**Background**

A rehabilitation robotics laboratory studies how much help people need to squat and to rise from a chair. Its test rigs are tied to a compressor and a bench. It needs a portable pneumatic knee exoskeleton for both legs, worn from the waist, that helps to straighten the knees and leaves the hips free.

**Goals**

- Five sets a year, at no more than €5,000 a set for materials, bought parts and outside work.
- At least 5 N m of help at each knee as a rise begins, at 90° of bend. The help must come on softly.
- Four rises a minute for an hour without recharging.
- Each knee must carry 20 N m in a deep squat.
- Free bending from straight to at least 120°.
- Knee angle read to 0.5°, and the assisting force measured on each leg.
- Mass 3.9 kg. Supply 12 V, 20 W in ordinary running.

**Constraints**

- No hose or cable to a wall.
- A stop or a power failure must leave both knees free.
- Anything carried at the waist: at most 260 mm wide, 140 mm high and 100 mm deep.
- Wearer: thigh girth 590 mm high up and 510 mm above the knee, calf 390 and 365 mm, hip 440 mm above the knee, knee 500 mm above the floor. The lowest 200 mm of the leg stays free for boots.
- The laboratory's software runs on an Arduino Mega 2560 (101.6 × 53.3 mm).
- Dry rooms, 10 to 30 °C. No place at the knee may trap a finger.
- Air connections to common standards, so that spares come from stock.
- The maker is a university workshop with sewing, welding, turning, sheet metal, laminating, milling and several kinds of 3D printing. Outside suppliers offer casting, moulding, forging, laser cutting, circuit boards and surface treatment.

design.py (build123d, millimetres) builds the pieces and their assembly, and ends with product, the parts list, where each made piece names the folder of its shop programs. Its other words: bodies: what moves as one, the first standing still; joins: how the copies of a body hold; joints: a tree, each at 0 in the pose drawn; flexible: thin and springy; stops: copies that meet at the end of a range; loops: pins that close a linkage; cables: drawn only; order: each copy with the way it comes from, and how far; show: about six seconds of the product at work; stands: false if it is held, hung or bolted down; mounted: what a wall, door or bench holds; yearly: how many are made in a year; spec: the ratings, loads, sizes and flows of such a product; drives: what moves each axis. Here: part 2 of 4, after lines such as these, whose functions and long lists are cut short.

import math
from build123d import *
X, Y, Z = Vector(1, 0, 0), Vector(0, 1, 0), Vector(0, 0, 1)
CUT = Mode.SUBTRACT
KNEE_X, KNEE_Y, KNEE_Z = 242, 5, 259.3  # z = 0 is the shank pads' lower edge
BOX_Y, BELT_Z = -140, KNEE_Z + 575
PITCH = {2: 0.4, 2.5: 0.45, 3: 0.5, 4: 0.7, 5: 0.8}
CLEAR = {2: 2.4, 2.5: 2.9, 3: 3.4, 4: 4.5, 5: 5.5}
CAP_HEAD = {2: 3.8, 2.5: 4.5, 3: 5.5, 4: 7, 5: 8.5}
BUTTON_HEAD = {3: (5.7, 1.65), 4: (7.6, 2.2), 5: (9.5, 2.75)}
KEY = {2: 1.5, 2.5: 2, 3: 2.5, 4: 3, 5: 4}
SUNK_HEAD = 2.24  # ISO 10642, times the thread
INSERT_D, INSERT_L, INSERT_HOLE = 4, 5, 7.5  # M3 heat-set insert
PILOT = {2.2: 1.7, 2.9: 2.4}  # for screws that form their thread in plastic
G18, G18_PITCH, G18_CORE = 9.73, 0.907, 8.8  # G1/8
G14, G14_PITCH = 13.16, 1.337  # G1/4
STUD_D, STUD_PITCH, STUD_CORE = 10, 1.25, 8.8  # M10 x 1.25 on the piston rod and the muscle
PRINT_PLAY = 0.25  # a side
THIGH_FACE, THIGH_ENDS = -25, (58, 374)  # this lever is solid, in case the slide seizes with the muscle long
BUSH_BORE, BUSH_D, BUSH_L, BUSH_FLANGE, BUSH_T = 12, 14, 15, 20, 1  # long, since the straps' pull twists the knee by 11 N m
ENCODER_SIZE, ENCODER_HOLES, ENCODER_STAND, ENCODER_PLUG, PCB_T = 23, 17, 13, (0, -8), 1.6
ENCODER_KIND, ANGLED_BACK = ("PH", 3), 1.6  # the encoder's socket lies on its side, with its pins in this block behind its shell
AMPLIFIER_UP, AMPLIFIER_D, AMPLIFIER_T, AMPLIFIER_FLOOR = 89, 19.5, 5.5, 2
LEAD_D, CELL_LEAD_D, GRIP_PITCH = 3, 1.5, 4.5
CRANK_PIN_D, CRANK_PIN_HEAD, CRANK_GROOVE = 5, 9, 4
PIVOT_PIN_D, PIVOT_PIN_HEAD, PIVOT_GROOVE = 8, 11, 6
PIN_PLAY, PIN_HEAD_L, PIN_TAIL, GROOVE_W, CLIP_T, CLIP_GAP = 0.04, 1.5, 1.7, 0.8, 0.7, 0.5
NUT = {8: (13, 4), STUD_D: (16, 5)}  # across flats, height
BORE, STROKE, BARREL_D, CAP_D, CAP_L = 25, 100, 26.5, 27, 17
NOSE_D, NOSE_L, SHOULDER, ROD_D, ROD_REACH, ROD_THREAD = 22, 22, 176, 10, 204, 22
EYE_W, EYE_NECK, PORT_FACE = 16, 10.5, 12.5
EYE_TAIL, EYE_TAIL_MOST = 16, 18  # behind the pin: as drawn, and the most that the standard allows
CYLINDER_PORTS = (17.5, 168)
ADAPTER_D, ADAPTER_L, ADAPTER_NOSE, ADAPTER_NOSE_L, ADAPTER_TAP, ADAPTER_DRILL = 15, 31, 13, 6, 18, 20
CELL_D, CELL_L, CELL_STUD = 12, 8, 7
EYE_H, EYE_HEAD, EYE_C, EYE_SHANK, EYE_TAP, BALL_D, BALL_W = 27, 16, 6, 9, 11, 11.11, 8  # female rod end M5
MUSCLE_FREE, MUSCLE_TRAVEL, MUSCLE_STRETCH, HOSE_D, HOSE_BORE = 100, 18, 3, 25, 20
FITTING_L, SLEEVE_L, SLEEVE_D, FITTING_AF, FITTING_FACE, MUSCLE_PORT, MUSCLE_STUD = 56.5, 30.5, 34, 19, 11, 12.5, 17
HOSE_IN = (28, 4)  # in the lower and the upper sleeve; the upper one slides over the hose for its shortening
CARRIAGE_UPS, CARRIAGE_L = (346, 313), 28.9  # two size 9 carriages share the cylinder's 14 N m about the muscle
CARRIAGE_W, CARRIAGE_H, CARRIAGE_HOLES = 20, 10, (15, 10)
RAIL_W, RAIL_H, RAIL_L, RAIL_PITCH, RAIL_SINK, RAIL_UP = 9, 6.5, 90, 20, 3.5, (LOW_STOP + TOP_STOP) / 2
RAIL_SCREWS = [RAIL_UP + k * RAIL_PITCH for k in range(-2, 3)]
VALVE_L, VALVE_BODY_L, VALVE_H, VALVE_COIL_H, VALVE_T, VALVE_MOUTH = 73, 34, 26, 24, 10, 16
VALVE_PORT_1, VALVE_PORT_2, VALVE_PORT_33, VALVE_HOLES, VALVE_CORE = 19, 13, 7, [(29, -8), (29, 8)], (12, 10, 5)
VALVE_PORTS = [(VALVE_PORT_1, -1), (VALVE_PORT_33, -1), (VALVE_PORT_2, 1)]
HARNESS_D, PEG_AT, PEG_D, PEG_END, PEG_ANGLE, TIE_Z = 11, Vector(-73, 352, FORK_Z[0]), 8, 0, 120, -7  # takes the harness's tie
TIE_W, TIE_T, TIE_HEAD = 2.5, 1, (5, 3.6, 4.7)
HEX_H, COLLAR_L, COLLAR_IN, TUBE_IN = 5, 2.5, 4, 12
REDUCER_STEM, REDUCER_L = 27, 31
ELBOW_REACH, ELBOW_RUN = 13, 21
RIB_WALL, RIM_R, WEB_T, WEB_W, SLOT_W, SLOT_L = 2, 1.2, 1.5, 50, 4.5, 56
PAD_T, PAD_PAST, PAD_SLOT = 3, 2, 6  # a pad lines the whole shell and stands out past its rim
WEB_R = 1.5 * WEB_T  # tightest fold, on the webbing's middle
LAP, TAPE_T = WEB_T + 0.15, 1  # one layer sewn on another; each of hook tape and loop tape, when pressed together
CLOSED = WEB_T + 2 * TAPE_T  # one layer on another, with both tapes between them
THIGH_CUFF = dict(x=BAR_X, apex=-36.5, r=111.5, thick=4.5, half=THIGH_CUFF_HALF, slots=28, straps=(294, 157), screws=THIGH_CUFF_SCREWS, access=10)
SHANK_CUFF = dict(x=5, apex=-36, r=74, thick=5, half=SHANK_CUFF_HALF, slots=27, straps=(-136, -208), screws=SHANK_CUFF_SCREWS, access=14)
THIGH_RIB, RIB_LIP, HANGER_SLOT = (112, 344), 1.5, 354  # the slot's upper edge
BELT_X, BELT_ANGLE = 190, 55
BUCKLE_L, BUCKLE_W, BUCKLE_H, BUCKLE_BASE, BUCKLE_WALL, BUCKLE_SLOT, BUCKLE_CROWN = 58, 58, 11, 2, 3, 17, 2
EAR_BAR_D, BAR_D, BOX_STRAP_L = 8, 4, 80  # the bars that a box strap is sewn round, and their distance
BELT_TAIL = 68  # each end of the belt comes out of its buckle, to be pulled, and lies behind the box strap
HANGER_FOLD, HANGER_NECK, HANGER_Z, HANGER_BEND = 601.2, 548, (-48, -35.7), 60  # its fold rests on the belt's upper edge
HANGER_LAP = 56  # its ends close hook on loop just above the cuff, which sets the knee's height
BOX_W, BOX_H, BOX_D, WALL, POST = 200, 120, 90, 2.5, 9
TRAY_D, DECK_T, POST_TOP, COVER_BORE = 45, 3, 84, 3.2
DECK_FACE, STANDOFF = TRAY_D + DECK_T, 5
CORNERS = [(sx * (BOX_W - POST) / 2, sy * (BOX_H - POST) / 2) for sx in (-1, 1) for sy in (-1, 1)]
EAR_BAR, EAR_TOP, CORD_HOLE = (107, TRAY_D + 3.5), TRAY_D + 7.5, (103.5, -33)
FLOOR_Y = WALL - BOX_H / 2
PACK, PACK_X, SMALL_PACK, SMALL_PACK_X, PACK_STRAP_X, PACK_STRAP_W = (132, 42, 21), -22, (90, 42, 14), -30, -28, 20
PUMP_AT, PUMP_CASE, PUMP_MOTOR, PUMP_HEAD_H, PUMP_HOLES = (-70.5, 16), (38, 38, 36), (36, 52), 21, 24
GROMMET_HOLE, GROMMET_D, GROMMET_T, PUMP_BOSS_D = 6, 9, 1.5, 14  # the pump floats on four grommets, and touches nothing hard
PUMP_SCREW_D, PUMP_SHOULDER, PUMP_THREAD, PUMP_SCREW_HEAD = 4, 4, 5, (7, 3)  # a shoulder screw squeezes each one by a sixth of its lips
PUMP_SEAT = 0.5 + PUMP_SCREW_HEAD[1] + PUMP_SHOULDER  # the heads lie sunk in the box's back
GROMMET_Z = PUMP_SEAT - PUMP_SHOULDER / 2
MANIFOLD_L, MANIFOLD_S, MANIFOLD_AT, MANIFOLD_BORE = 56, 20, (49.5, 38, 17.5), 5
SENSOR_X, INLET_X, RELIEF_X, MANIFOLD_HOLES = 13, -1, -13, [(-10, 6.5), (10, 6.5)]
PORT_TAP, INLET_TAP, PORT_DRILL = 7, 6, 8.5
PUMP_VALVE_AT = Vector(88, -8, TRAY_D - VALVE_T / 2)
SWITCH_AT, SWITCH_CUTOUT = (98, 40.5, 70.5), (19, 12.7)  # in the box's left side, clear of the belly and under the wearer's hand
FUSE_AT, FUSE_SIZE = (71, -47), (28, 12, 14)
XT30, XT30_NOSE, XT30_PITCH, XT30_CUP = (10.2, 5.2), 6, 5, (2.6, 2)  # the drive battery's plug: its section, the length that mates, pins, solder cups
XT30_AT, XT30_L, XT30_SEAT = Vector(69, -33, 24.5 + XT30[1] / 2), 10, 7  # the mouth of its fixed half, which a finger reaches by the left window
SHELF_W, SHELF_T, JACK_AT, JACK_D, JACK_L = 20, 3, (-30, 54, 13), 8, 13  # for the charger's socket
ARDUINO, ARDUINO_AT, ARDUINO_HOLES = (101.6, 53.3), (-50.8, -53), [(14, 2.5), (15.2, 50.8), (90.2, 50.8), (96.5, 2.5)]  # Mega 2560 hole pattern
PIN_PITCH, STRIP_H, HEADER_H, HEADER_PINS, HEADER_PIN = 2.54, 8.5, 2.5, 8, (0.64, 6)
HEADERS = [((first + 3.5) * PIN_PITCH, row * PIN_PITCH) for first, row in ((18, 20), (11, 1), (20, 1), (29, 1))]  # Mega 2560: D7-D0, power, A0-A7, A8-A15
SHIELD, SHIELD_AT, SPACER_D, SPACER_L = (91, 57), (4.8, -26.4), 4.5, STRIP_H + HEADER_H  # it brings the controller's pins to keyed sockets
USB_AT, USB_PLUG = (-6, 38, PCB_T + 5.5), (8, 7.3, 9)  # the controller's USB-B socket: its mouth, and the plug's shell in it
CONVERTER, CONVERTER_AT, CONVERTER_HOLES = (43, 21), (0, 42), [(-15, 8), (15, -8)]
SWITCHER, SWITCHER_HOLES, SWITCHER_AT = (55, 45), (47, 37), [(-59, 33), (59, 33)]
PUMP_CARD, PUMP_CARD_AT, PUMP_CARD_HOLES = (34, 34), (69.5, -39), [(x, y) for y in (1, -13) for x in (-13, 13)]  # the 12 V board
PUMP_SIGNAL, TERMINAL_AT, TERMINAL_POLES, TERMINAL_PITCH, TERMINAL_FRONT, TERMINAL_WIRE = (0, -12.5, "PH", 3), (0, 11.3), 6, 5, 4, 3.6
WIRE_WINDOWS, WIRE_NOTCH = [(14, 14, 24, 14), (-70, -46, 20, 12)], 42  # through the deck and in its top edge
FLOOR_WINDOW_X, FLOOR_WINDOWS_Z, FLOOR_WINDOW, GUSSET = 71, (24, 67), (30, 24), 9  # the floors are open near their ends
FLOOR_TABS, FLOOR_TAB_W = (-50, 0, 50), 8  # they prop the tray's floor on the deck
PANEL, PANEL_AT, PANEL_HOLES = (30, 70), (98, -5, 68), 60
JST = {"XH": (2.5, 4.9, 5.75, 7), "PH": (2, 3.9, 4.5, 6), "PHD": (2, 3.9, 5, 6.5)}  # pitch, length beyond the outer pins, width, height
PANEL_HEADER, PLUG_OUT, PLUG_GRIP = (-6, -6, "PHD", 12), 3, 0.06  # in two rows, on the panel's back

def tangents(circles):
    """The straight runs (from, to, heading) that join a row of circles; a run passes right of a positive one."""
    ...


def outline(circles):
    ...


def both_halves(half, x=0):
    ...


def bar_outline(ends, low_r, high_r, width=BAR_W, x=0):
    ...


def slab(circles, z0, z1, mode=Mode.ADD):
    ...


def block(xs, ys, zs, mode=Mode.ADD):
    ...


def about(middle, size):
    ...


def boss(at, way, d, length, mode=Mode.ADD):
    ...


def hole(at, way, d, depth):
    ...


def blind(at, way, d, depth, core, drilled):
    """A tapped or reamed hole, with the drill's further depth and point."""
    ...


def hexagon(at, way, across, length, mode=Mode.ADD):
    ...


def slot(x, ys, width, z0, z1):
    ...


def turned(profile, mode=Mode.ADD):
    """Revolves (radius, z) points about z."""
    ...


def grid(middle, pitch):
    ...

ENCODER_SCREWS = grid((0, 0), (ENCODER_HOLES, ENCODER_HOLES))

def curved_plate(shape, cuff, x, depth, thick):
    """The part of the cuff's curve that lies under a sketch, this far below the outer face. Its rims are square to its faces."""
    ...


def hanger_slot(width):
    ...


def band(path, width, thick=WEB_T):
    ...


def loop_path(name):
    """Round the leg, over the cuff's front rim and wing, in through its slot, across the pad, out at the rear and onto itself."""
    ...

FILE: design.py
def make_upper_thigh_strap():
    return band(loop_path("Upper thigh strap"), WEB_W)


def make_lower_thigh_strap():
    return band(loop_path("Lower thigh strap"), WEB_W)


def make_upper_shank_strap():
    return band(loop_path("Upper shank strap"), WEB_W)


def make_lower_shank_strap():
    return band(loop_path("Lower shank strap"), WEB_W)


def pad_radius(cuff):
    return cuff["r"] - cuff["thick"] - PAD_T / 2


def pad_blank(cuff):
    """A pad as it is cut in the flat: its outline, and the slots for the straps."""
    across = lambda x, depth: pad_radius(cuff) * math.asin(x / (cuff["r"] - depth))
    edge = both_halves([(across(x + r, 0) - r, y, r + PAD_PAST) for x, y, r in cuff["half"]])
    slots = [[(side * across(cuff["slots"], cuff["thick"]), y, PAD_SLOT / 2) for y in about(up, SLOT_L - SLOT_W)] for up in cuff["straps"] for side in (-1, 1)]
    return edge, slots + [hanger_slot(PAD_SLOT)] * (cuff is THIGH_CUFF)


def pad_holes(cuff):
    """A key reaches the cuff's screws through these: x, y, diameter."""
    return [(0, up, cuff["access"]) for up in cuff["screws"]]


def rolled(circles, cuff):
    """An outline of the pad's blank, as it looks from outside once it lies in the shell."""
    flat, back = outline(circles), cuff["r"] - cuff["thick"]
    with BuildSketch() as shape:
        with BuildLine():
            for edge in flat.edges():
                Spline([(back * math.sin(at.X / pad_radius(cuff)), at.Y) for at in (edge @ (k / 8) for k in range(9))])
        make_face()
    return shape.sketch


def pad(cuff):
    edge, slots = pad_blank(cuff)
    with BuildSketch() as shape:
        add(rolled(edge, cuff))
        for circles in slots:
            add(rolled(circles, cuff), mode=CUT)
    with BuildPart() as foam:
        add(curved_plate(shape.sketch, cuff, 0, cuff["thick"], PAD_T))
        for x, y, d in pad_holes(cuff):
            hole((x, y, cuff["apex"]), -Z, d, 15)
    return foam.part


def make_thigh_pad():
    return pad(THIGH_CUFF)


def make_shank_pad():
    return pad(SHANK_CUFF)


HANGER_OUT, HANGER_TURN = BELT_X + WEB_R - KNEE_X, HANGER_SLOT - WEB_T / 2 + WEB_R
HANGER_IN = HANGER_OUT - 2 * WEB_R
HANGER_RISE = [(HANGER_Z[0] - HANGER_BEND, THIGH_ENDS[1], HANGER_BEND), (HANGER_IN + HANGER_BEND, HANGER_NECK, -HANGER_BEND - CLOSED)]


def hanger_lap(out):
    """The lap's lower and upper end, this far behind the end that comes down from the belt."""
    foot, _, way = tangents(HANGER_RISE)[0]
    return [(*tuple(Vector(foot) + Vector(up, out - CLOSED).rotate(Axis.Z, math.degrees(way)))[:2], 0) for up in (1, 1 + HANGER_LAP)]


def hanger_path():
    """(outward, up): over the belt, down outside it, through the cuff's slot and up again onto its own end."""
    return [hanger_lap(0)[0], (*HANGER_RISE[1][:2], -HANGER_BEND), (HANGER_OUT - WEB_R, HANGER_FOLD, -WEB_R), (HANGER_OUT + HANGER_BEND, HANGER_NECK, HANGER_BEND),
            (HANGER_Z[1] - HANGER_BEND, THIGH_ENDS[1] + 5, -HANGER_BEND), (HANGER_Z[1] - WEB_R, HANGER_TURN, -WEB_R),
            (HANGER_Z[0] + WEB_R, HANGER_TURN, -WEB_R), HANGER_RISE[0], hanger_lap(CLOSED)[1]]


def make_hanger_strap():
    return band(hanger_path(), WEB_W)


def hanger_tape(out):
    return band(hanger_lap(out), WEB_W, TAPE_T)


BELT_WAY = Vector(math.cos(math.radians(BELT_ANGLE)), math.sin(math.radians(BELT_ANGLE)), 0)  # from the box's left ear to the buckle
BELT_OUT = Vector(BELT_WAY.Y, -BELT_WAY.X, 0)
EAR_AT = Vector(EAR_BAR[0], BOX_Y - EAR_BAR[1], BELT_Z)
BUCKLE_BAR = (3, 6)  # its place in the buckle: along, out
BUCKLE_AT = EAR_AT + BELT_WAY * (BOX_STRAP_L - BUCKLE_BAR[0]) - BELT_OUT * BUCKLE_BAR[1]


def belt_path():
    """From one tail up through the buckle's slot, under its cam and round the wearer's back."""
    at = lambda along, out: BUCKLE_AT + BELT_WAY * along + BELT_OUT * out
    under, over, soft, r = -1, BUCKLE_BASE + WEB_T / 2, 6, 10
    centre = at(0, over - r)
    centre += BELT_WAY * ((BELT_X - r - centre.X) / BELT_WAY.X)
    turns = [(at(-BELT_TAIL, under), 0), (at(BUCKLE_SLOT - 11, under + soft), -soft), (at(BUCKLE_SLOT, over - soft), soft), (centre, r)]
    half = [*[(point.X, point.Y, radius) for point, radius in turns], (BELT_X - 90, -5, 90)]
    return [*half, (0, -138, 255), *[(-x, y, r) for x, y, r in reversed(half)]]


def make_waist_belt():
    return band(belt_path(), WEB_W)


def box_strap_path():
    """Round both bars, its ends sewn one on the other on the outside; the upper one stops short of the buckle."""
    ear, buckle, free = (EAR_BAR_D + WEB_T) / 2, (BAR_D + WEB_T) / 2, 18
    rise, slope = LAP * (1 - free / BOX_STRAP_L), (ear - buckle) / BOX_STRAP_L
    return [(free, ear - slope * free - rise, 0), (BOX_STRAP_L, 0, -buckle), (0, 0, -ear), (BOX_STRAP_L - free, buckle + slope * free + rise, 0)]


def make_box_strap():
    return band(box_strap_path(), WEB_W)


PACK_FRONT, PACK_TOP = WALL + PACK[2] + SMALL_PACK[2], FLOOR_Y + PACK[1]
PACK_LAP = (FLOOR_Y + 3, PACK_TOP - 3)


def pack_strap_path():
    """(forward, up): over the packs, out through the tray's back, under its floor and up in front of the packs."""
    r, inset, front = WEB_R, WEB_R - WEB_T / 2, PACK_FRONT + WEB_T / 2
    back, bottom, top = WEB_T + inset, WEB_T + inset - BOX_H / 2, PACK_TOP - inset
    return [(front, PACK_LAP[0], 0), (front - r, top, r), (back, top, r), (back, bottom, r), (front + CLOSED - r, bottom, r), (front + CLOSED, PACK_LAP[1], 0)]


def pack_tape(out):
    with BuildPart() as tape:
        block(about(PACK_FRONT + WEB_T / 2 + out, TAPE_T), PACK_LAP, about(0, PACK_STRAP_W))
    return tape.part


def make_pack_strap():
    return band(pack_strap_path(), PACK_STRAP_W)


# ================================================================ control box
PUMP_SCREWS = grid(PUMP_AT, (PUMP_HOLES, PUMP_HOLES))
MANIFOLD_SCREWS = [(MANIFOLD_AT[0] + x, MANIFOLD_AT[1] + y) for x, y in MANIFOLD_HOLES]
MANIFOLD_SEAT = MANIFOLD_AT[2] - MANIFOLD_S / 2
FUSE_SCREW, FUSE_SEAT = (FUSE_AT[0], FUSE_AT[1] + 10), 9.5
PUMP_VALVE_SCREWS = [(PUMP_VALVE_AT.X - x, PUMP_VALVE_AT.Y + y) for x, y in VALVE_HOLES]
SHIELD_SCREWS = [(ARDUINO_AT[0] + x, ARDUINO_AT[1] + y) for x, y in ARDUINO_HOLES]
BOARD_SCREWS = [*[(CONVERTER_AT[0] + x, CONVERTER_AT[1] + y) for x, y in CONVERTER_HOLES],
                *[at for middle in SWITCHER_AT for at in grid(middle, SWITCHER_HOLES)], *[(PUMP_CARD_AT[0] + x, PUMP_CARD_AT[1] + y) for x, y in PUMP_CARD_HOLES]]
PANEL_SCREWS = about(PANEL_AT[1], PANEL_HOLES)


def side_window(side, ys, zs, corner):
    with BuildSketch(Plane.YZ.offset(side * BOX_W / 2)) as window:
        with Locations((sum(ys) / 2, sum(zs) / 2)):
            Rectangle(ys[1] - ys[0], zs[1] - zs[0])
        chamfer(window.vertices(), corner)
    extrude(window.sketch, amount=WALL, dir=X * -side, mode=CUT)


def floor_window(x, z):
    with BuildSketch(Plane.XZ.offset(BOX_H / 2)) as window:
        with Locations((x, z)):
            Rectangle(*FLOOR_WINDOW)
        chamfer(window.vertices().group_by(Axis.Y)[-1], 10)
    extrude(window.sketch, amount=WALL, dir=Y, mode=CUT)


def make_box_tray():
    half_h, inside, post, (jack_x, jack_y, jack_z) = BOX_H / 2, BOX_W / 2 - POST, XT30_AT.X - XT30_L, JACK_AT
    with BuildPart() as tray:
        block(about(0, BOX_W), about(0, BOX_H), (0, TRAY_D))
        block(about(0, BOX_W - 2 * WALL), (FLOOR_Y, half_h), (WALL, TRAY_D), CUT)
        for side in (-1, 1):
            side_window(side, (-half_h + POST + 2, half_h - POST - 2), (12, TRAY_D), 9)
            with BuildSketch(Plane.XZ.offset(-half_h)):  # a gusset in each top corner
                Polygon((side * inside, WALL), (side * (inside - GUSSET), WALL), (side * inside, WALL + GUSSET), align=None)
            extrude(amount=WALL, dir=-Y)
        floor_window(FLOOR_WINDOW_X, FLOOR_WINDOWS_Z[0])
        for x, y in CORNERS:
            block(about(x, POST), about(y, POST), (0, TRAY_D))
            hole((x, y, TRAY_D), -Z, INSERT_D, 10)
        for x in FLOOR_TABS:
            block(about(x, FLOOR_TAB_W), (-half_h, FLOOR_Y), (TRAY_D, DECK_FACE))
        for side in (-1, 1):  # ribs at the big pack's ends
            x = PACK_X + side * (PACK[0] / 2 + 0.5)
            block((x, x + side * 2), (FLOOR_Y, FLOOR_Y + 6), (WALL, WALL + PACK[2]))
        strap = about(PACK_STRAP_X, PACK_STRAP_W + 2)  # its two slots, and the groove between them in which it lies flush
        block(strap, (PACK_TOP - 1.5, PACK_TOP + WEB_T + 1), (0, WALL), CUT)
        block(strap, (-half_h, FLOOR_Y), (PACK_FRONT + 2, TRAY_D), CUT)
        block(strap, (-half_h, PACK_TOP), (0, WEB_T), CUT)
        block(strap, (-half_h, WEB_T - half_h), (0, TRAY_D), CUT)
        fillet(tray.edges().filter_by(Axis.X).sort_by_distance((PACK_STRAP_X, WEB_T - half_h, WEB_T))[0], WEB_T)
        for at in PUMP_SCREWS:
            boss((*at, 0), Z, PUMP_BOSS_D, GROMMET_Z + GROMMET_T / 2)
            hole((*at, 0), Z, GROMMET_D + 2, GROMMET_Z - GROMMET_T / 2)
            hole((*at, 0), Z, GROMMET_HOLE, PUMP_SEAT)
        slab([(*at, 5) for at in MANIFOLD_SCREWS], WALL, MANIFOLD_SEAT)
        block((MANIFOLD_SCREWS[0][0], MANIFOLD_SCREWS[1][0]), (MANIFOLD_AT[1] - 8, MANIFOLD_AT[1] - 5), (WALL, MANIFOLD_SEAT))
        for at in MANIFOLD_SCREWS:
            hole((*at, MANIFOLD_SEAT), -Z, INSERT_D, 6)
        block(about(FUSE_AT[0], 12), (FUSE_AT[1] - 4, FUSE_SCREW[1] + 4), (WALL, FUSE_SEAT))
        hole((*FUSE_SCREW, FUSE_SEAT), -Z, PILOT[2.9], FUSE_SEAT - 1)
        block((post - 1.5, post + XT30_SEAT), about(XT30_AT.Y, XT30[0] + 4.5), (WALL, XT30_AT.Z + XT30[1] / 2))  # a post that seats the battery's plug
        block((post - PRINT_PLAY, XT30_AT.X), about(XT30_AT.Y, XT30[0] + 2 * PRINT_PLAY), (XT30_AT.Z - XT30[1] / 2, TRAY_D), CUT)
        block((post - 1.5, post), about(XT30_AT.Y, XT30[0] - 1.5), (XT30_AT.Z - XT30[1] / 2, TRAY_D), CUT)
        block(about(jack_x, SHELF_W), (jack_y - SHELF_T, jack_y), (WALL, 2 * jack_z - WALL))
        for x in about(jack_x, SHELF_W):  # its cheeks
            block(about(x, 2), (jack_y - 9, half_h), (WALL, 2 * jack_z - WALL))
        hole(JACK_AT, -Y, JACK_D + 2 * PRINT_PLAY, SHELF_T)
    return tray.part


def make_box_deck():
    half_w, half_h, tip, rib, slot_end = BOX_W / 2, BOX_H / 2, EAR_BAR[0] + EAR_BAR_D / 2, PANEL_AT[0] - 3, WEB_W / 2 + 1
    lug = [(rib, slot_end, 0), (tip, slot_end, 0), (tip, 32, 0), (half_w, 44, 0), (rib, 44, 0)]
    switch_x, switch_y, switch_z = SWITCH_AT
    with BuildPart() as deck:
        for corners in (lug, [(x, -y, r) for x, y, r in reversed(lug)]):
            slab(corners, TRAY_D, EAR_TOP)
        boss((EAR_BAR[0], -slot_end, EAR_BAR[1]), Y, EAR_BAR_D, 2 * slot_end)  # the box strap goes round this bar
        block((half_w, tip), about(0, BOX_H), (TRAY_D - 2, TRAY_D), CUT)
        hole((*CORD_HOLE, TRAY_D), Z, 2.5, EAR_TOP - TRAY_D)
        block((0, half_w), about(0, BOX_H), (TRAY_D, DECK_FACE))
        block((rib, PANEL_AT[0]), about(0, BOX_H - POST), (DECK_FACE, PANEL_AT[2] - PANEL[0] / 2 + 1.5))
        for y in PANEL_SCREWS:
            block((PANEL_AT[0] - 11, PANEL_AT[0]), about(y, 8), (DECK_FACE, PANEL_AT[2] + 4))
            hole((PANEL_AT[0], y, PANEL_AT[2]), -X, PILOT[2.9], 9)
        mirror(about=Plane.YZ)
        block(about(0, BOX_W - 2 * POST - 2 * PRINT_PLAY), (-half_h, FLOOR_Y), (DECK_FACE, BOX_D - WALL))
        block(about(0, BOX_W), (-half_h, FLOOR_Y), (DECK_FACE, POST_TOP))
        for side in (-1, 1):
            floor_window(side * FLOOR_WINDOW_X, FLOOR_WINDOWS_Z[1])
        for x, y in CORNERS:
            block(about(x, POST), about(y, POST), (DECK_FACE, POST_TOP))
        block((rib, switch_x), (PANEL_SCREWS[1] + 4, half_h - POST), (DECK_FACE, POST_TOP))  # the main switch's panel
        block((rib, switch_x), about(switch_y, SWITCH_CUTOUT[1] + 0.4), about(switch_z, SWITCH_CUTOUT[0] + 0.4), CUT)
        with Locations(*CORNERS):
            Hole(CLEAR[3] / 2)
        for at in SHIELD_SCREWS + BOARD_SCREWS:
            boss((*at, DECK_FACE), Z, 6, STANDOFF)
            hole((*at, TRAY_D), Z, PILOT[2.9], DECK_T + STANDOFF)
        for at in PUMP_VALVE_SCREWS:
            boss((*at, DECK_FACE), Z, 7, 4)
            hole((*at, TRAY_D), Z, PILOT[2.9], DECK_T + 4)
        for x in FLOOR_TABS:
            block(about(x, FLOOR_TAB_W + 2 * PRINT_PLAY), (-half_h, FLOOR_Y + PRINT_PLAY), (TRAY_D, DECK_FACE + PRINT_PLAY), CUT)
        slot(WIRE_NOTCH, about(half_h, 9), 8, TRAY_D, DECK_FACE)
        for x, y, wide, high in WIRE_WINDOWS:
            slab(bar_outline(about(y, high), 3, 3, wide, x), TRAY_D, DECK_FACE, CUT)
    return deck.part


def make_box_cover():
    with BuildPart() as cover:
        block(about(0, BOX_W), about(0, BOX_H), (POST_TOP, BOX_D))
        chamfer(cover.faces().sort_by(Axis.Z)[-1].edges(), 0.5)
        block(about(0, BOX_W - 2 * POST), about(0, BOX_H), (POST_TOP, BOX_D - WALL), CUT)  # the bars left at its ends straddle the deck's floor
        block(about(0, BOX_W - 2 * POST), (FLOOR_Y + PRINT_PLAY, FLOOR_Y + 3), (POST_TOP, BOX_D - WALL))  # and this rib props it
        with Locations(*[(*at, BOX_D) for at in CORNERS]):
            CounterBoreHole(CLEAR[3] / 2, 3, COVER_BORE)
    return cover.part


def make_manifold():
    """z runs along the gallery, between the legs' two ports; the side ports face -y."""
    half = MANIFOLD_S / 2
    with BuildPart() as manifold:
        Box(MANIFOLD_S, MANIFOLD_S, MANIFOLD_L)
        hole((0, 0, -MANIFOLD_L / 2), Z, MANIFOLD_BORE, MANIFOLD_L)
        for way in (Z, -Z):
            blind(-way * MANIFOLD_L / 2, way, G18, PORT_TAP, G18_CORE, PORT_DRILL)  # G1/8
        for along in (SENSOR_X, RELIEF_X):
            blind((0, -half, along), Y, G18, PORT_TAP, G18_CORE, PORT_DRILL)  # G1/8
        blind((0, -half, INLET_X), Y, 5, INLET_TAP, 5 - PITCH[5], PORT_DRILL)  # M5
        for along, up in MANIFOLD_HOLES:
            hole((-half, up, along), X, CLEAR[3], MANIFOLD_S)
    return manifold.part


def bare_board(size, corner, holes, d):
    with BuildPart() as board:
        with BuildSketch():
            RectangleRounded(*size, corner)
            with Locations(*holes):
                Circle(d / 2, mode=CUT)
        extrude(amount=PCB_T)
    return board.part


ENCODER_BOARD = ((ENCODER_SIZE, ENCODER_SIZE), 3, ENCODER_SCREWS, 2.7)
SWITCH_BOARD = (SWITCHER, 2, grid((0, 0), SWITCHER_HOLES), 3.2)
PANEL_BOARD = (PANEL, 2, [(0, y) for y in about(0, PANEL_HOLES)], 3.2)
PUMP_BOARD = (PUMP_CARD, 2, PUMP_CARD_HOLES, 3.2)
ON_SHIELD = lambda x, y: (ARDUINO_AT[0] + x - SHIELD_AT[0], ARDUINO_AT[1] + y - SHIELD_AT[1])  # a place on the controller
SHIELD_BOARD = (SHIELD, 2, [ON_SHIELD(*at) for at in ARDUINO_HOLES], 3.2)


def make_encoder_board():
    return bare_board(*ENCODER_BOARD)


def make_switch_board():
    return bare_board(*SWITCH_BOARD)


def make_pump_board():
    return bare_board(*PUMP_BOARD)


def make_shield_board():
    return bare_board(*SHIELD_BOARD)


def make_right_connector_board():
    return bare_board(*PANEL_BOARD)


def make_left_connector_board():
    return bare_board(*PANEL_BOARD)


# ================================================================ bought units
def make_cylinder_barrel():
    """About the rear pivot; the rod points to +z, the ports face +x."""
    end, cap, tube, nose = SHOULDER + NOSE_L, CAP_D / 2, BARREL_D / 2, NOSE_D / 2
    with BuildPart() as barrel:
        turned([(0, EYE_NECK), (cap - 0.6, EYE_NECK), (cap, EYE_NECK + 0.6), (cap, EYE_NECK + CAP_L), (tube - 0.4, EYE_NECK + CAP_L),
                (tube, EYE_NECK + CAP_L + 1),
                (tube, SHOULDER - CAP_L - 1), (tube - 0.4, SHOULDER - CAP_L), (cap, SHOULDER - CAP_L), (cap, SHOULDER - 1), (cap - 1, SHOULDER),
                (nose, SHOULDER), (nose, end - 1), (nose - 1, end), (0, end)])
        turned([(0, -EYE_TAIL), (nose - 1, -EYE_TAIL), (nose, 1 - EYE_TAIL), (nose, EYE_NECK), (0, EYE_NECK)])
        for side in (-1, 1):  # the eye's flats
            block(about(0, NOSE_D), (side * EYE_W / 2, side * NOSE_D), (-EYE_TAIL, EYE_NECK), CUT)
        hole((0, -EYE_W / 2, 0), Y, PIVOT_PIN_D, EYE_W)
        hole((0, 0, EYE_NECK + CAP_L), Z, BORE, SHOULDER - EYE_NECK - 2 * CAP_L)
        hole((0, 0, end), -Z, ROD_D + 0.1, NOSE_L + CAP_L)
        for z in CYLINDER_PORTS:
            hole((PORT_FACE, 0, z), X, 15.4, 3)
            hole((PORT_FACE, 0, z), -X, G18, 6.5)
        for z, way in zip(CYLINDER_PORTS, (Z, -Z)):  # air ways from the ports to the chambers
            hole((7, 0, z), way, 3, 11)
    return barrel.part


def make_cylinder_rod():
    """Drawn in, about the barrel's rear pivot."""
    low, high, r, end = EYE_NECK + CAP_L, SHOULDER - CAP_L - STROKE, ROD_D / 2, ROD_REACH + ROD_THREAD
    with BuildPart() as rod:
        turned([(0, low), (BORE / 2 - 0.05, low), (BORE / 2 - 0.05, high), (r, high), (r, end - 0.8), (r - 0.8, end), (0, end)])
        for side in (-1, 1):  # spanner flats
            block(about(0, ROD_D), (side * 4.5, side * 6), (ROD_REACH - 5.5, ROD_REACH - 0.5), CUT)
    return rod.part


def make_load_cell():
    with BuildPart() as cell:
        boss((0, 0, 0), Z, CELL_D, CELL_L)
        chamfer(cell.edges().filter_by(GeomType.CIRCLE), 0.5)
        boss((0, 0, -CELL_STUD), Z, 5, CELL_L + 2 * CELL_STUD)
    return cell.part


def make_rod_end():
    with BuildPart() as body:
        boss((0, -EYE_C / 2, 0), Y, EYE_HEAD, EYE_C)
        fillet(body.edges().filter_by(GeomType.CIRCLE), 0.9)
        boss((0, 0, -EYE_H), Z, EYE_SHANK, EYE_H - (BALL_D + EYE_HEAD) / 4)
        hexagon((0, 0, -EYE_H), Z, EYE_SHANK, 4)
        hole((0, 0, -EYE_H), Z, 5, EYE_TAP)
        for way in (Y, -Y):  # the race lies a little below the eye's faces
            hole(way * EYE_C / 2, -way, 0.7 * BALL_D + 0.3 * EYE_HEAD, 0.3)
        Sphere(BALL_D / 2 + 0.03, mode=CUT)
    return body.part

def make_rod_end_ball():
    with BuildPart() as ball:
        Sphere(BALL_D / 2)
        Box(2 * BALL_D, BALL_W, 2 * BALL_D, mode=Mode.INTERSECT)
        hole((0, -BALL_W, 0), Y, CRANK_PIN_D, 2 * BALL_W)
    return ball.part


def make_muscle_fitting():
    """z = 0 is the shoulder under the stud; the hose lies toward +z and the port faces +x."""
    low, r = FITTING_L - SLEEVE_L, SLEEVE_D / 2
    with BuildPart() as fitting:
        boss((0, 0, 0), Z, 25, low)
        block(about(0, 2 * FITTING_FACE), about(0, FITTING_AF), (0, low), Mode.INTERSECT)
        with BuildSketch(Plane.XZ):
            with BuildLine():
                Polyline((r - 1.2, FITTING_L - 5), (r - 1.8, FITTING_L - 4.5), (r - 1.3, FITTING_L - 4), (r - 1.6, FITTING_L - 1), (r - 2.6, FITTING_L),
                         (0, FITTING_L),
                         (0, low), (r - 2.6, low), (r - 1.6, low + 1), (r - 1.3, low + 4), (r - 1.8, low + 4.5), (r - 1.2, low + 5))
                ThreePointArc((r - 1.2, low + 5), (r, low + SLEEVE_L / 2), (r - 1.2, FITTING_L - 5))
            make_face()
        revolve(axis=Axis.Z)
        turned([(0, 0), (STUD_D / 2, 0), (STUD_D / 2, 0.8 - MUSCLE_STUD), (STUD_D / 2 - 0.8, -MUSCLE_STUD), (0, -MUSCLE_STUD)])
        hole((0, 0, FITTING_L), -Z, HOSE_D + 0.04, HOSE_IN[0])
        hole((FITTING_FACE, 0, MUSCLE_PORT), -X, G14, 9)
        hole((0, 0, MUSCLE_PORT - 3), Z, 6, FITTING_L)
    return fitting.part


def make_muscle_hose():
    with BuildPart() as hose:
        with BuildSketch():
            Circle(HOSE_D / 2)
            Circle(HOSE_BORE / 2, mode=CUT)
        extrude(amount=MUSCLE_FREE + sum(HOSE_IN))
    return hose.part


def make_port_plug():
    with BuildPart() as plug:
        turned([(0, -6.5), (G14 / 2 - 0.8, -6.5), (G14 / 2, -5.7), (G14 / 2, 0), (8.5, 0), (8.5, 2.7), (7.7, 3.5), (0, 3.5)])
        hexagon((0, 0, 3.5), -Z, 6, 5, CUT)
    return plug.part


def rail_section(play):
    w, waist, h = RAIL_W / 2 + play, 3.7 + play, RAIL_H
    half = [(w, -play), (w, 0.45 * h), (waist, 0.58 * h), (waist, 0.68 * h), (w, 0.8 * h), (w, h + play)]
    with BuildSketch(Plane.XZ) as section:
        Polygon(*half, *[(-x, z) for x, z in reversed(half)], align=None)
    return section.sketch


def make_rail():
    with BuildPart() as rail:
        extrude(rail_section(0), amount=RAIL_L / 2, both=True)
        with Locations(*[(0, up - RAIL_UP, RAIL_H) for up in RAIL_SCREWS]):
            CounterBoreHole(1.75, 3, RAIL_SINK)
    return rail.part


def make_carriage():
    with BuildPart() as carriage:
        block(about(0, CARRIAGE_W), about(0, CARRIAGE_L - 10), (2, CARRIAGE_H))
        block(about(0, CARRIAGE_W - 0.6), about(0, CARRIAGE_L), (2, CARRIAGE_H - 0.4))  # end caps
        extrude(rail_section(0.05), amount=CARRIAGE_L, both=True, mode=CUT)
        for at in grid((0, 0), CARRIAGE_HOLES):
            hole((*at, CARRIAGE_H), -Z, 3, 3)
    return carriage.part


def make_valve_body():
    """x from the nose toward the coil; port 2 faces +y, ports 1 and 33 face -y."""
    with BuildPart() as valve:
        block((0, VALVE_BODY_L), about(0, VALVE_H), about(0, VALVE_T))
        chamfer(valve.edges().filter_by(Axis.Z).group_by(Axis.X)[0], 2)
        for x, side in VALVE_PORTS:
            way = Y * side
            boss((x, 0, 0), way, 8.5, VALVE_MOUTH - COLLAR_L)
            hole(Vector(x, 0, 0) + way * VALVE_MOUTH, -way, 6, COLLAR_L + COLLAR_IN)
            hole(Vector(x, 0, 0) + way * VALVE_MOUTH, -way, 4, TUBE_IN)
        boss((0, 0, 0), -X, 7, 1)  # manual override
        block((VALVE_BODY_L, VALVE_BODY_L + VALVE_CORE[0]), about(0, VALVE_CORE[1]), about(0, VALVE_CORE[2]))  # the coil sits on this
        with Locations(*VALVE_HOLES):
            Hole(CLEAR[3] / 2)
    return valve.part


def make_valve_coil():
    with BuildPart() as coil:
        block((VALVE_BODY_L, VALVE_L - 3), about(0, VALVE_COIL_H), about(0, VALVE_T))
        chamfer(coil.edges().filter_by(Axis.X), 0.8)
        block((VALVE_L - 3, VALVE_L), about(0, 12), about(0, 8))  # the lead's plug
        block((VALVE_BODY_L, VALVE_BODY_L + VALVE_CORE[0]), about(0, VALVE_CORE[1]), about(0, VALVE_CORE[2]), CUT)
    return coil.part


def make_blanking_plug():
    with BuildPart() as plug:
        turned([(0, -TUBE_IN), (1.5, -TUBE_IN), (2, 1 - TUBE_IN), (2, 3), (3, 3), (3, 5), (0, 5)])
    return plug.part


def make_cylinder_relief():
    """z = 0 is the port's mouth."""
    with BuildPart() as valve:
        turned([(1.25, -TUBE_IN), (1.7, -TUBE_IN), (2, 1 - TUBE_IN), (2, 1), (3.5, 2), (3.5, 15.5), (3, 16), (0, 16), (0, 3), (1.25, 3)])
        hole((-4, 0, 7), X, 2, 8)
    return valve.part


def tee_stud(tube, thread, length, across, reach, half, body):
    with BuildPart() as stud:
        turned([(0, -length), (thread / 2 - 0.6, -length), (thread / 2, 0.6 - length), (thread / 2, 0), (0, 0)])
        hexagon((0, 0, 0), Z, across, HEX_H)
        hole((0, 0, -length), Z, tube - 1, length + HEX_H)
    return stud.part


def tee_body(tube, thread, length, across, reach, half, body):
    with BuildPart() as tee:
        boss((-half, 0, reach), X, body - 2, 2 * half)
        boss((0, 0, HEX_H), Z, body - 2.5, reach - HEX_H)
        for way in (X, -X):
            boss(Z * reach + way * half, -way, body, half / 2)
            hole(Z * reach + way * half, -way, tube + 2, COLLAR_IN)
            hole(Z * reach + way * half, -way, tube, TUBE_IN)
        hole((-half, 0, reach), X, tube - 1, 2 * half)
        hole((0, 0, HEX_H), Z, tube - 1.5, reach - HEX_H)
    return tee.part


def collar(tube, lip=3):
    """The release ring of a push-in port."""
    r = tube / 2
    with BuildPart() as ring:
        turned([(r, -COLLAR_IN), (r + 1, -COLLAR_IN), (r + 1, 0.8), (r + lip, 0.8), (r + lip, COLLAR_L - 0.4), (r + lip - 0.4, COLLAR_L), (r, COLLAR_L)])
    return ring.part


def make_reducer_stem():
    """z = 0 is the tee's mouth."""
    with BuildPart() as stem:
        turned([(2.5, -TUBE_IN), (3.5, -TUBE_IN), (4, 1 - TUBE_IN), (4, 3), (5, 4), (5, REDUCER_STEM - 3), (7, REDUCER_STEM - 3), (7, REDUCER_STEM),
                (4.5, REDUCER_STEM), (4.5, REDUCER_STEM + 6), (2.5, REDUCER_STEM + 6)])
    return stem.part


def make_reducer_body():
    with BuildPart() as body:
        turned([(1.5, 6), (4.5, 6), (4.5, 0), (6.8, 0), (6.8, 12), (5, 17), (5, REDUCER_L), (3, REDUCER_L), (3, REDUCER_L - COLLAR_IN),
                (2, REDUCER_L - COLLAR_IN), (2, REDUCER_L - TUBE_IN), (1.5, REDUCER_L - TUBE_IN)])
    return body.part


def make_elbow():
    """G1/8 to 8 mm; the tube leaves toward +x."""
    with BuildPart() as elbow:
        boss((0, 0, 0), -Z, G18, 5.5)
        hexagon((0, 0, 0), Z, 13, HEX_H)
        boss((0, 0, HEX_H), Z, 11, ELBOW_REACH - HEX_H)
        boss((-6.5, 0, ELBOW_REACH), X, 13.5, ELBOW_RUN + 6.5)
        hole((ELBOW_RUN, 0, ELBOW_REACH), -X, 8, TUBE_IN)
        hole((ELBOW_RUN, 0, ELBOW_REACH), -X, 6, ELBOW_RUN + 3)
        hole((0, 0, -5.5), Z, 5, ELBOW_REACH + 5.5)
    return elbow.part


INLET_L, SENSOR_L = 16, 42


def make_inlet_fitting():
    with BuildPart() as fitting:
        boss((0, 0, -4), Z, 5, 4)
        boss((0, 0, 0), Z, 8, INLET_L)
        hole((0, 0, INLET_L), -Z, 4, TUBE_IN)
        hexagon((0, 0, -4), Z, 2.5, 8, CUT)
    return fitting.part


def make_pressure_sensor():
    with BuildPart() as sensor:
        turned([(0, -5.5), (G18 / 2, -5.5), (G18 / 2, 0), (8, 0), (8, SENSOR_L - 8), (4, SENSOR_L - 6), (3, SENSOR_L), (0, SENSOR_L)])
        hexagon((0, 0, 0), Z, 17, 7)
        hole((0, 0, -5.5), Z, 3, 8)
    return sensor.part


def make_relief_valve():
    with BuildPart() as valve:
        turned([(0, -5.5), (G18 / 2, -5.5), (G18 / 2, 0), (5.5, 0), (5.5, 21), (4.5, 22), (0, 22)])
        hexagon((0, 0, 0), Z, 13, 6)
        hole((0, 0, -5.5), Z, 4, 9)
        hole((-6, 0, 12), X, 3, 12)
    return valve.part


PUMP_NOZZLES = [Vector(PUMP_CASE[0] / 2, PUMP_CASE[1] / 2 + 13, z) for z in (28, 9)]  # outlet, inlet


def make_pump_head():
    """About the middle of the crankcase's back; the motor points to +x."""
    wide, high, deep = PUMP_CASE
    with BuildPart() as pump:
        block(about(0, wide), about(0, high), (0, deep))
        fillet(pump.edges().filter_by(Axis.X).group_by(Axis.Y)[0], 4)
        boss((0, high / 2, deep / 2), Y, 30, 6)
        block(about(0, wide), (high / 2 + 6, high / 2 + PUMP_HEAD_H), (0, deep))
        for at in PUMP_NOZZLES:
            boss(at, X, 7, 7)
            hole(at + X * 7, -X, 4, TUBE_IN)
        for at in grid((0, 0), (PUMP_HOLES, PUMP_HOLES)):
            hole((*at, 0), Z, 3, 6)
    return pump.part


def make_pump_motor():
    d, length = PUMP_MOTOR
    with BuildPart() as motor:
        boss((PUMP_CASE[0] / 2, 0, PUMP_CASE[2] / 2), X, d - 0.4, length - 3)
        chamfer(motor.faces().sort_by(Axis.X)[-1].edges(), 1.5)
        boss((PUMP_CASE[0] / 2, 0, PUMP_CASE[2] / 2), X, 11, length)
    return motor.part


def pack(size):
    with BuildPart() as cells:
        block(about(0, size[0]), (0, size[1]), (0, size[2]))
        fillet(cells.edges().filter_by(Axis.X), 1.5)
    return cells.part


def make_controller():
    wide, high = ARDUINO
    with BuildPart() as board:
        block((0, wide), (0, high), (0, PCB_T))
        for xs, ys, tall in (((17.5, 87.6), (49.5, 52), STRIP_H), ((26.5, 93), (1.3, 3.8), STRIP_H), ((92.7, 97.8), (6.4, 52), STRIP_H),  # Mega 2560 pin sockets
                             ((USB_AT[0], 10), about(USB_AT[1], 12), 11), ((-2, 11), (7, 16), 11), ((48, 62), (20, 34), 1)):  # USB, supply jack, processor
            block(xs, ys, (PCB_T, PCB_T + tall))
        block((USB_AT[0], USB_AT[0] + USB_PLUG[2]), about(USB_AT[1], USB_PLUG[0]), about(USB_AT[2], USB_PLUG[1]), CUT)
        with Locations(*ARDUINO_HOLES):
            Hole(1.6)
        with Locations(*[(*at, PCB_T + STRIP_H) for at in HEADERS]), GridLocations(PIN_PITCH, 0, HEADER_PINS, 1):
            Hole(0.5, HEADER_PIN[1] + 0.5)
    return board.part


def make_pin_header():
    """z = 0 lies on its board."""
    with BuildPart() as header:
        block(about(0, HEADER_PINS * PIN_PITCH), about(0, PIN_PITCH), (0, HEADER_H))
        with Locations((0, 0, HEADER_H + HEADER_PIN[1] / 2)), GridLocations(PIN_PITCH, 0, HEADER_PINS, 1):
            Box(HEADER_PIN[0], HEADER_PIN[0], HEADER_PIN[1])
    return header.part


def xt30_section(inset):
    """Two cut corners key it."""
    x, y = (size / 2 - inset for size in XT30)
    return [(a, b, 0) for a, b in ((x, -y), (x, y), (1.2 - x, y), (-x, y - 1.2), (-x, 1.2 - y), (1.2 - x, -y))]


def make_battery_socket():
    """XT30 with pins; z = 0 is its mouth."""
    with BuildPart() as shell:
        slab(xt30_section(0), -XT30_L, 0)
        slab(xt30_section(0.7), -XT30_NOSE, 0, CUT)
        for x in about(0, XT30_PITCH):
            boss((x, 0, -XT30_L), -Z, *XT30_CUP)
    return shell.part


def make_battery_plug():
    """XT30 with shrouded contacts, on the battery's own leads."""
    with BuildPart() as shell:
        slab(xt30_section(0), 0, XT30_NOSE)
        slab(xt30_section(0.7 - PLUG_GRIP / 2), -XT30_NOSE, 0)
        for x in about(0, XT30_PITCH):
            boss((x, 0, XT30_NOSE), Z, *XT30_CUP)
    return shell.part


USB_LEAD = Vector(-9, -15, 0)


def make_usb_plug():
    """About the socket's mouth; its lead leaves toward -y."""
    wide, high, deep = USB_PLUG
    with BuildPart() as plug:
        block((-15, -1), about(0, 13), about(0, 11.5))
        fillet(plug.edges().filter_by(Axis.Z).group_by(Axis.X)[0], 2)
        block((-1, deep), about(0, wide + PLUG_GRIP), about(0, high))
        boss(USB_LEAD, Y, 6, -USB_LEAD.Y)
    return plug.part


def make_terminal_block():
    """Its wires enter from +y."""
    with BuildPart() as terminal:
        with BuildSketch(Plane.YZ):
            Polygon((-3.6, 0), (TERMINAL_FRONT, 0), (TERMINAL_FRONT, 6.4), (TERMINAL_FRONT - 1.4, 10), (-3.2, 10), (-3.6, 6.4), align=None)
        extrude(amount=TERMINAL_POLES * TERMINAL_PITCH / 2, both=True)
        for k in range(TERMINAL_POLES):
            x = (k - (TERMINAL_POLES - 1) / 2) * TERMINAL_PITCH
            block(about(x, 3), (-2.4, TERMINAL_FRONT), about(TERMINAL_WIRE, 3.2), CUT)
            hole((x, 0, 10), -Z, 3.8, 1.8)
            block(about(x, 0.6), about(0, 3.4), (7.4, 10), CUT)  # the screw's slot
    return terminal.part


def make_pump_grommet():
    r, groove, lip, bore = GROMMET_D / 2, GROMMET_T / 2, 1.5 * GROMMET_T, PUMP_SCREW_D / 2
    half = [(GROMMET_HOLE / 2, groove), (r - 0.4, groove), (r, groove + 0.4), (r, lip - 0.4), (r - 0.4, lip), (bore, lip)]
    with BuildPart() as grommet:
        turned([*half, *[(x, -z) for x, z in reversed(half)]])
    return grommet.part


def make_pump_screw():
    """z = 0 is the end of its shoulder."""
    r, head, top = PUMP_SCREW_D / 2, PUMP_SCREW_HEAD[0] / 2, PUMP_SHOULDER + PUMP_SCREW_HEAD[1]
    with BuildPart() as body:
        turned([(0, -PUMP_THREAD), (1.2, -PUMP_THREAD), (1.5, 0.3 - PUMP_THREAD), (1.5, 0), (r, 0), (r, PUMP_SHOULDER), (head, PUMP_SHOULDER),
                (head, top - 0.3), (head - 0.3, top), (0, top)])
        hexagon((0, 0, top), -Z, 2, 1.5, CUT)
    return body.part


def make_converter():
    with BuildPart() as board:
        block(about(0, CONVERTER[0]), about(0, CONVERTER[1]), (0, PCB_T))
        for x in (-16, 16):
            boss((x, 0, PCB_T), Z, 8, 10)
        block((-10, 2), (-9, 3), (PCB_T, PCB_T + 7))  # coil
        block((-8, 2), (5, 9.5), (PCB_T, PCB_T + 10))  # trimmer
        block((3, 11), (-4, 6), (PCB_T, PCB_T + 4.5))
        with Locations(*CONVERTER_HOLES):
            Hole(1.6)
    return board.part


def make_amplifier():
    with BuildPart() as disc:
        boss((0, 0, 0), Z, AMPLIFIER_D, AMPLIFIER_T)
        with Locations((0, 0)):
            Hole(1.1)
    return disc.part


def make_fuse_holder():
    wide, high, deep = FUSE_SIZE
    with BuildPart() as holder:
        block(about(0, wide), about(0, high), (0, deep))
        fillet(holder.edges().filter_by(Axis.Z), 2)
        slab([(0, 0, 4), (0, FUSE_SCREW[1] - FUSE_AT[1], 4)], 0, PCB_T)
        hole((0, FUSE_SCREW[1] - FUSE_AT[1], 0), Z, 3.2, PCB_T)
    return holder.part


def make_main_switch():
    with BuildPart() as switch:
        block(about(0, SWITCH_CUTOUT[0]), about(0, SWITCH_CUTOUT[1]), (-11, 0))
        block(about(0, 21), about(0, 15), (0, 2))
        with BuildSketch(Plane.XZ):
            Polygon((-8, 2), (8, 2), (8, 5), (0, 3), (-8, 3), align=None)
        extrude(amount=5, both=True)
        for x in (-3.5, 3.5):
            block(about(x, 0.8), about(0, 4.8), (-17, -11))
    return switch.part


def make_charge_socket():
    """For a 5.5 x 2.1 plug; z = 0 is the shelf's face."""
    with BuildPart() as jack:
        turned([(0, -JACK_L), (3.25, -JACK_L), (3.25, -8), (JACK_D / 2, -8), (JACK_D / 2, 0), (5, 0), (5, 2), (2.8, 2), (2.8, -9), (1, -9), (1, 1), (0, 1)])
    return jack.part


def cable_tie(core, lead, angle):
    """Drawn tight round a core, at the origin, and a lead that lies on it at that angle from +x; its head points to -y."""
    bundle, (long, high, wide) = [(0, 0, core / 2), (*tuple(X.rotate(Axis.Z, angle) * (core + lead) / 2)[:2], lead / 2)], TIE_HEAD
    with BuildPart() as tie:
        slab([(x, y, r + TIE_T) for x, y, r in bundle], *about(0, TIE_W))
        block(about(0, long), (-core / 2 - high, -core / 2), about(0, wide))
        slab(bundle, *about(0, wide), CUT)
    return tie.part


def make_cable_tie():
    """Round the peg and the harness."""
    return cable_tie(PEG_D, HARNESS_D, 90)


def make_lead_tie():
    """Round the rod adapter and the load cell's lead."""
    return cable_tie(ADAPTER_D, CELL_LEAD_D, 0)


def make_harness_tie():
    """Round the harness, where its sleeves overlap."""
    long, high, wide = TIE_HEAD
    with BuildPart() as tie:
        boss((0, 0, -TIE_W / 2), Z, HARNESS_D + 2 * TIE_T, TIE_W)
        block((HARNESS_D / 2, HARNESS_D / 2 + high), about(0, long), about(0, wide))
        hole((0, 0, -wide), Z, HARNESS_D, 2 * wide)
    return tie.part


def jst_size(series, pins):
    pitch, ends, wide, high = JST[series]
    return pitch * (pins / (2 if series == "PHD" else 1) - 1) + ends, wide, high


def socket(series, pins):
    long, wide, high = jst_size(series, pins)
    with BuildPart() as shell:
        block(about(0, wide), about(0, long), (0, high))
        block(about(0, wide - 1.6), about(0, long - 1.6), (2, high), CUT)
        block((0, wide), about(0, 1.6), (3, high), CUT)  # keyway
    return shell.part


def make_angled_socket():
    long, wide, _ = jst_size(*ENCODER_KIND)
    with BuildPart() as shell:
        add(socket(*ENCODER_KIND))
        block(about(0, wide), about(0, long), (-ANGLED_BACK, 0))
    return shell.part


def plug(series, pins):
    long, wide, high = jst_size(series, pins)
    with BuildPart() as shell:
        block(about(0, wide - 1.6 + PLUG_GRIP), about(0, long - 1.6), (2, high))
        block((0, wide / 2), about(0, 1.4), (3.2, high))  # key
        block(about(0, wide - 0.6), about(0, long), (high, high + PLUG_OUT))
    return shell.part


def make_buckle_frame():
    """x along the belt, z outward."""
    with BuildPart() as frame:
        block((0, BUCKLE_L), about(0, BUCKLE_W), (0, BUCKLE_H))
        fillet(frame.edges().filter_by(Axis.Y).group_by(Axis.Z)[-1], 4)
        fillet(frame.faces().filter_by(Plane.XZ).edges(), 1.5)
        block((0, BUCKLE_L), about(0, BUCKLE_W - 2 * BUCKLE_WALL), (BUCKLE_BASE, BUCKLE_H), CUT)
        block((0, BUCKLE_SLOT), about(0, BUCKLE_W - 2 * BUCKLE_WALL), (0, BUCKLE_BASE), CUT)
        boss((BUCKLE_BAR[0], BUCKLE_WALL - BUCKLE_W / 2, BUCKLE_BAR[1]), Y, BAR_D, BUCKLE_W - 2 * BUCKLE_WALL)
        hole((BUCKLE_L - 8, -BUCKLE_W / 2, 7), Y, 3, BUCKLE_W)
    return frame.part


def make_buckle_lever():
    grip, wide = BUCKLE_BASE + WEB_T - 0.3, BUCKLE_W - 2 * BUCKLE_WALL - 0.6  # its cam bites into the belt
    with BuildPart() as lever:
        with BuildSketch(Plane.XZ) as section:
            with BuildLine():
                Line((1, 12), (1, 10.2))
                SagittaArc((1, 10.2), (BUCKLE_L - 16, 11.4), BUCKLE_CROWN / 2)
                Polyline((BUCKLE_L - 16, 11.4), (BUCKLE_L - 11, grip), (BUCKLE_L - 7, grip), (BUCKLE_L - 3, 7), (BUCKLE_L - 3, 12))
                SagittaArc((1, 12), (BUCKLE_L - 3, 12), BUCKLE_CROWN)
            make_face()
            fillet(section.vertices().sort_by_distance((BUCKLE_L - 3, 0, 12))[0], 4)
        extrude(amount=wide / 2, both=True)
        fillet(lever.faces().sort_by(Axis.X)[0].edges().filter_by(Axis.Z), 6)  # the corners that a finger lifts
        boss((BUCKLE_L - 8, -BUCKLE_W / 2, 7), Y, 2.9, BUCKLE_W)
    return lever.part


def make_bush():
    r, bore = BUSH_D / 2, BUSH_BORE / 2
    with BuildPart() as bush:
        turned([(bore, BUSH_T - BUSH_L), (r - 0.4, BUSH_T - BUSH_L), (r, BUSH_T - BUSH_L + 0.8), (r, 0), (BUSH_FLANGE / 2, 0), (BUSH_FLANGE / 2, BUSH_T),
                (bore, BUSH_T)])
    return bush.part


def ring(bore, d, thick):
    with BuildPart() as washer:
        turned([(bore / 2, 0), (d / 2, 0), (d / 2, thick), (bore / 2, thick)])
    return washer.part


def disc(d, length, edge):
    with BuildPart() as pin:
        boss((0, 0, 0), Z, d, length)
        chamfer(pin.edges().filter_by(GeomType.CIRCLE), edge)
    return pin.part


def make_insert():
    with BuildPart() as insert:
        turned([(1.5, 0), (INSERT_D / 2, 0), (INSERT_D / 2, -INSERT_L), (1.5, -INSERT_L)])
    return insert.part


def e_clip(groove, d):
    with BuildPart() as clip:
        add(ring(groove, d, CLIP_T))
        block((0, d), about(0, 0.8 * groove), (0, CLIP_T), CUT)
    return clip.part


def nut(d):
    across, high = NUT[d]
    with BuildPart() as body:
        hexagon((0, 0, 0), Z, across, high)
        turned([(d / 2, 0), (across / 2, 0), (0.6 * across, 0.08 * across), (0.6 * across, high - 0.08 * across), (across / 2, high), (d / 2, high)],
               Mode.INTERSECT)
    return body.part


def screw(standard, d, length):
    r = d / 2
    shank = [(0, -length), (0.77 * r, -length), (r, 0.12 * d - length)]
    with BuildPart() as body:
        if standard == "ISO4762":
            head, top, key = CAP_HEAD[d] / 2, d, KEY[d]
            turned([*shank, (r, 0), (head, 0), (head, 0.9 * top), (head - 0.08 * d, top), (0, top)])
        elif standard == "ISO7380":
            head, top, key = BUTTON_HEAD[d][0] / 2, BUTTON_HEAD[d][1], KEY[d] - 0.5
            turned([*shank, (r, 0), (head, 0), (head, 0.15 * top), (0.9 * head, 0.4 * top), (0.7 * head, 0.75 * top), (0.45 * head, top), (0, top)])
        elif standard == "ISO10642":
            head, top, key = SUNK_HEAD * r, 0, KEY[d] - 0.5
            turned([*shank, (r, r - head), (head, 0), (0, 0)])
        else:
            head, top, key = 0.95 * d, 0.83 * d, 0.6 * d
            turned([(0, -length), (0.2 * r, -length), (r, 0.8 * d - length), (r, 0), (head, 0), (head, 0.55 * top), (0.65 * head, top), (0, top)])
        hexagon((0, 0, top), -Z, key, 0.4 * d, CUT)
    return body.part


# ================================================================ where each copy goes, and in what order
# Medium threadlocker goes on the pump's screws and on the legs' metal threads. It also holds the muscle's lower stud with the port facing forward.
SCREWS = {"Anchor screw": ("ISO4762", 5, 20), "Sunk screw M4": ("ISO10642", 4, 12), "Sunk screw M3": ("ISO10642", 3, 10), "Knee screw": ("ISO7380", 5, 16),
          "Short crank screw": ("ISO7380", 4, 10), "Long crank screw": ("ISO7380", 4, 16), "Crank lever screw": ("ISO7380", 5, 10),
          "Inner lever screw": ("ISO7380", 5, 16), "Rail screw": ("ISO4762", 3, 8), "Carriage screw": ("ISO7380", 3, 6), "Valve screw": ("ISO7380", 3, 16),
          "Shank cuff screw": ("ISO4762", 4, 12), "Encoder screw": ("ISO4762", 2.5, 20), "Encoder board screw": ("TAPPING", 2.2, 6.5),
          "Amplifier screw": ("ISO10642", 2, 14), "Cover screw": ("ISO4762", 3, 50), "Manifold screw": ("ISO4762", 3, 25),
          "Shank lever screw": ("ISO10642", 4, 16), "Board screw": ("TAPPING", 2.9, 9.5), "Pump valve screw": ("TAPPING", 2.9, 16),
          "Shield screw": ("TAPPING", 2.9, 22)}
PLACES, BODIES, JOINS, ORDER, CABLES = {}, {"waist": []}, [], [], []
BLUE_TUBE, RED_WIRE, BLACK_WIRE, GREY_WIRE = "#1f6fd6 plastic", "#d8371f plastic", "black rubber", "#d5d5d0 plastic"
YELLOW_WIRE, GREEN_WIRE, ORANGE_WIRE, BLUE_WIRE = "#c9c23a plastic", "#3f8f4a plastic", "#e8702a plastic", "#2f5fb0 plastic"
HARNESS_CORES = [(GREY_WIRE, BLUE_WIRE, BLACK_WIRE), (RED_WIRE, GREY_WIRE, BLACK_WIRE), (ORANGE_WIRE, ORANGE_WIRE), (YELLOW_WIRE, GREEN_WIRE)]
SERIES_NAME = {"XH": "{}", "PH": "Small {}", "PHD": "Double {}"}


class Frame:
    """A module's coordinates in the product. hand = -1 mirrors x, so that the left leg takes the right leg's numbers."""

    def __init__(self, location, hand=1):
        self.location, self.hand, self.steps = location, hand, None

    def point(self, at):
        x, y, z = Vector(at)
        return (self.location * Pos(self.hand * x, y, z)).position

    def way(self, way):
        return (self.point(way) - self.location.position).normalized()

    def seat(self, at=(0, 0, 0), x=None, y=None, z=None):
        """A place from two of the piece's axes, or from z alone if it is round; with none it lies as the frame does."""
        if x is None and y is None and z is None:
            y, z = Y, Z
        elif x is None and y is None:
            x = Y if abs(Vector(z).Y) < 0.9 else Z
        x, y, z = (None if v is None else self.way(v) for v in (x, y, z))
        return Plane(origin=self.point(at), x_dir=y.cross(z) if x is None else x, z_dir=x.cross(y) if z is None else z).location

    def group(self, name):
        self.steps = []
        ORDER.append({"group": name, "steps": self.steps})

    def step(self, names, way=None, travel=60, **words):
        if way is not None:
            words.update({"from": list(self.way(way)), "travel": travel})
        self.steps.append({"put": names, **words})

    def fit(self, piece, body, places, way=None, travel=60, join=None, **words):
        names = place(piece, body, places)
        self.step(names, way, travel, **words)
        if join:
            JOINS.extend([name, *join] for name in names)
        return names[0]

    def screws(self, piece, body, points, out, travel=60, join=None):
        return self.fit(piece, body, [self.seat(at, z=out) for at in points], out, travel, join)

    def unit(self, parts, way=None, travel=60):
        """The parts of one bought unit, each (piece, body, place), put in one step."""
        names = [place(piece, body, [at])[0] for piece, body, at in parts]
        self.step(names, way, travel)
        return names

    def strap(self, piece, body, at, through):
        """A strap wound through its slots and closed on itself, by hook tape sewn on one end and loop tape on the other."""
        name = self.fit(piece, body, [at], join=(through, "tie"), in_place="threaded")
        for tape in ("hook", "loop"):
            self.fit(piece.replace("strap", f"{tape} tape"), body, [at], join=(name, "sew"), in_place="threaded")
        return name

    def on(self, body, *points):
        """Points of a cable; one that is a pair (point, way) says how the cable runs there."""
        return [(body, self.point(p[0]), self.way(p[1])) if len(p) == 2 else (body, self.point(p), None) for p in points]


def place(piece, body, places):
    first = len(PLACES.setdefault(piece, [])) + 1
    PLACES[piece] += places
    names = [f"{piece}-{first + k}" for k in range(len(places))]
    BODIES.setdefault(body, []).extend(names)
    return names
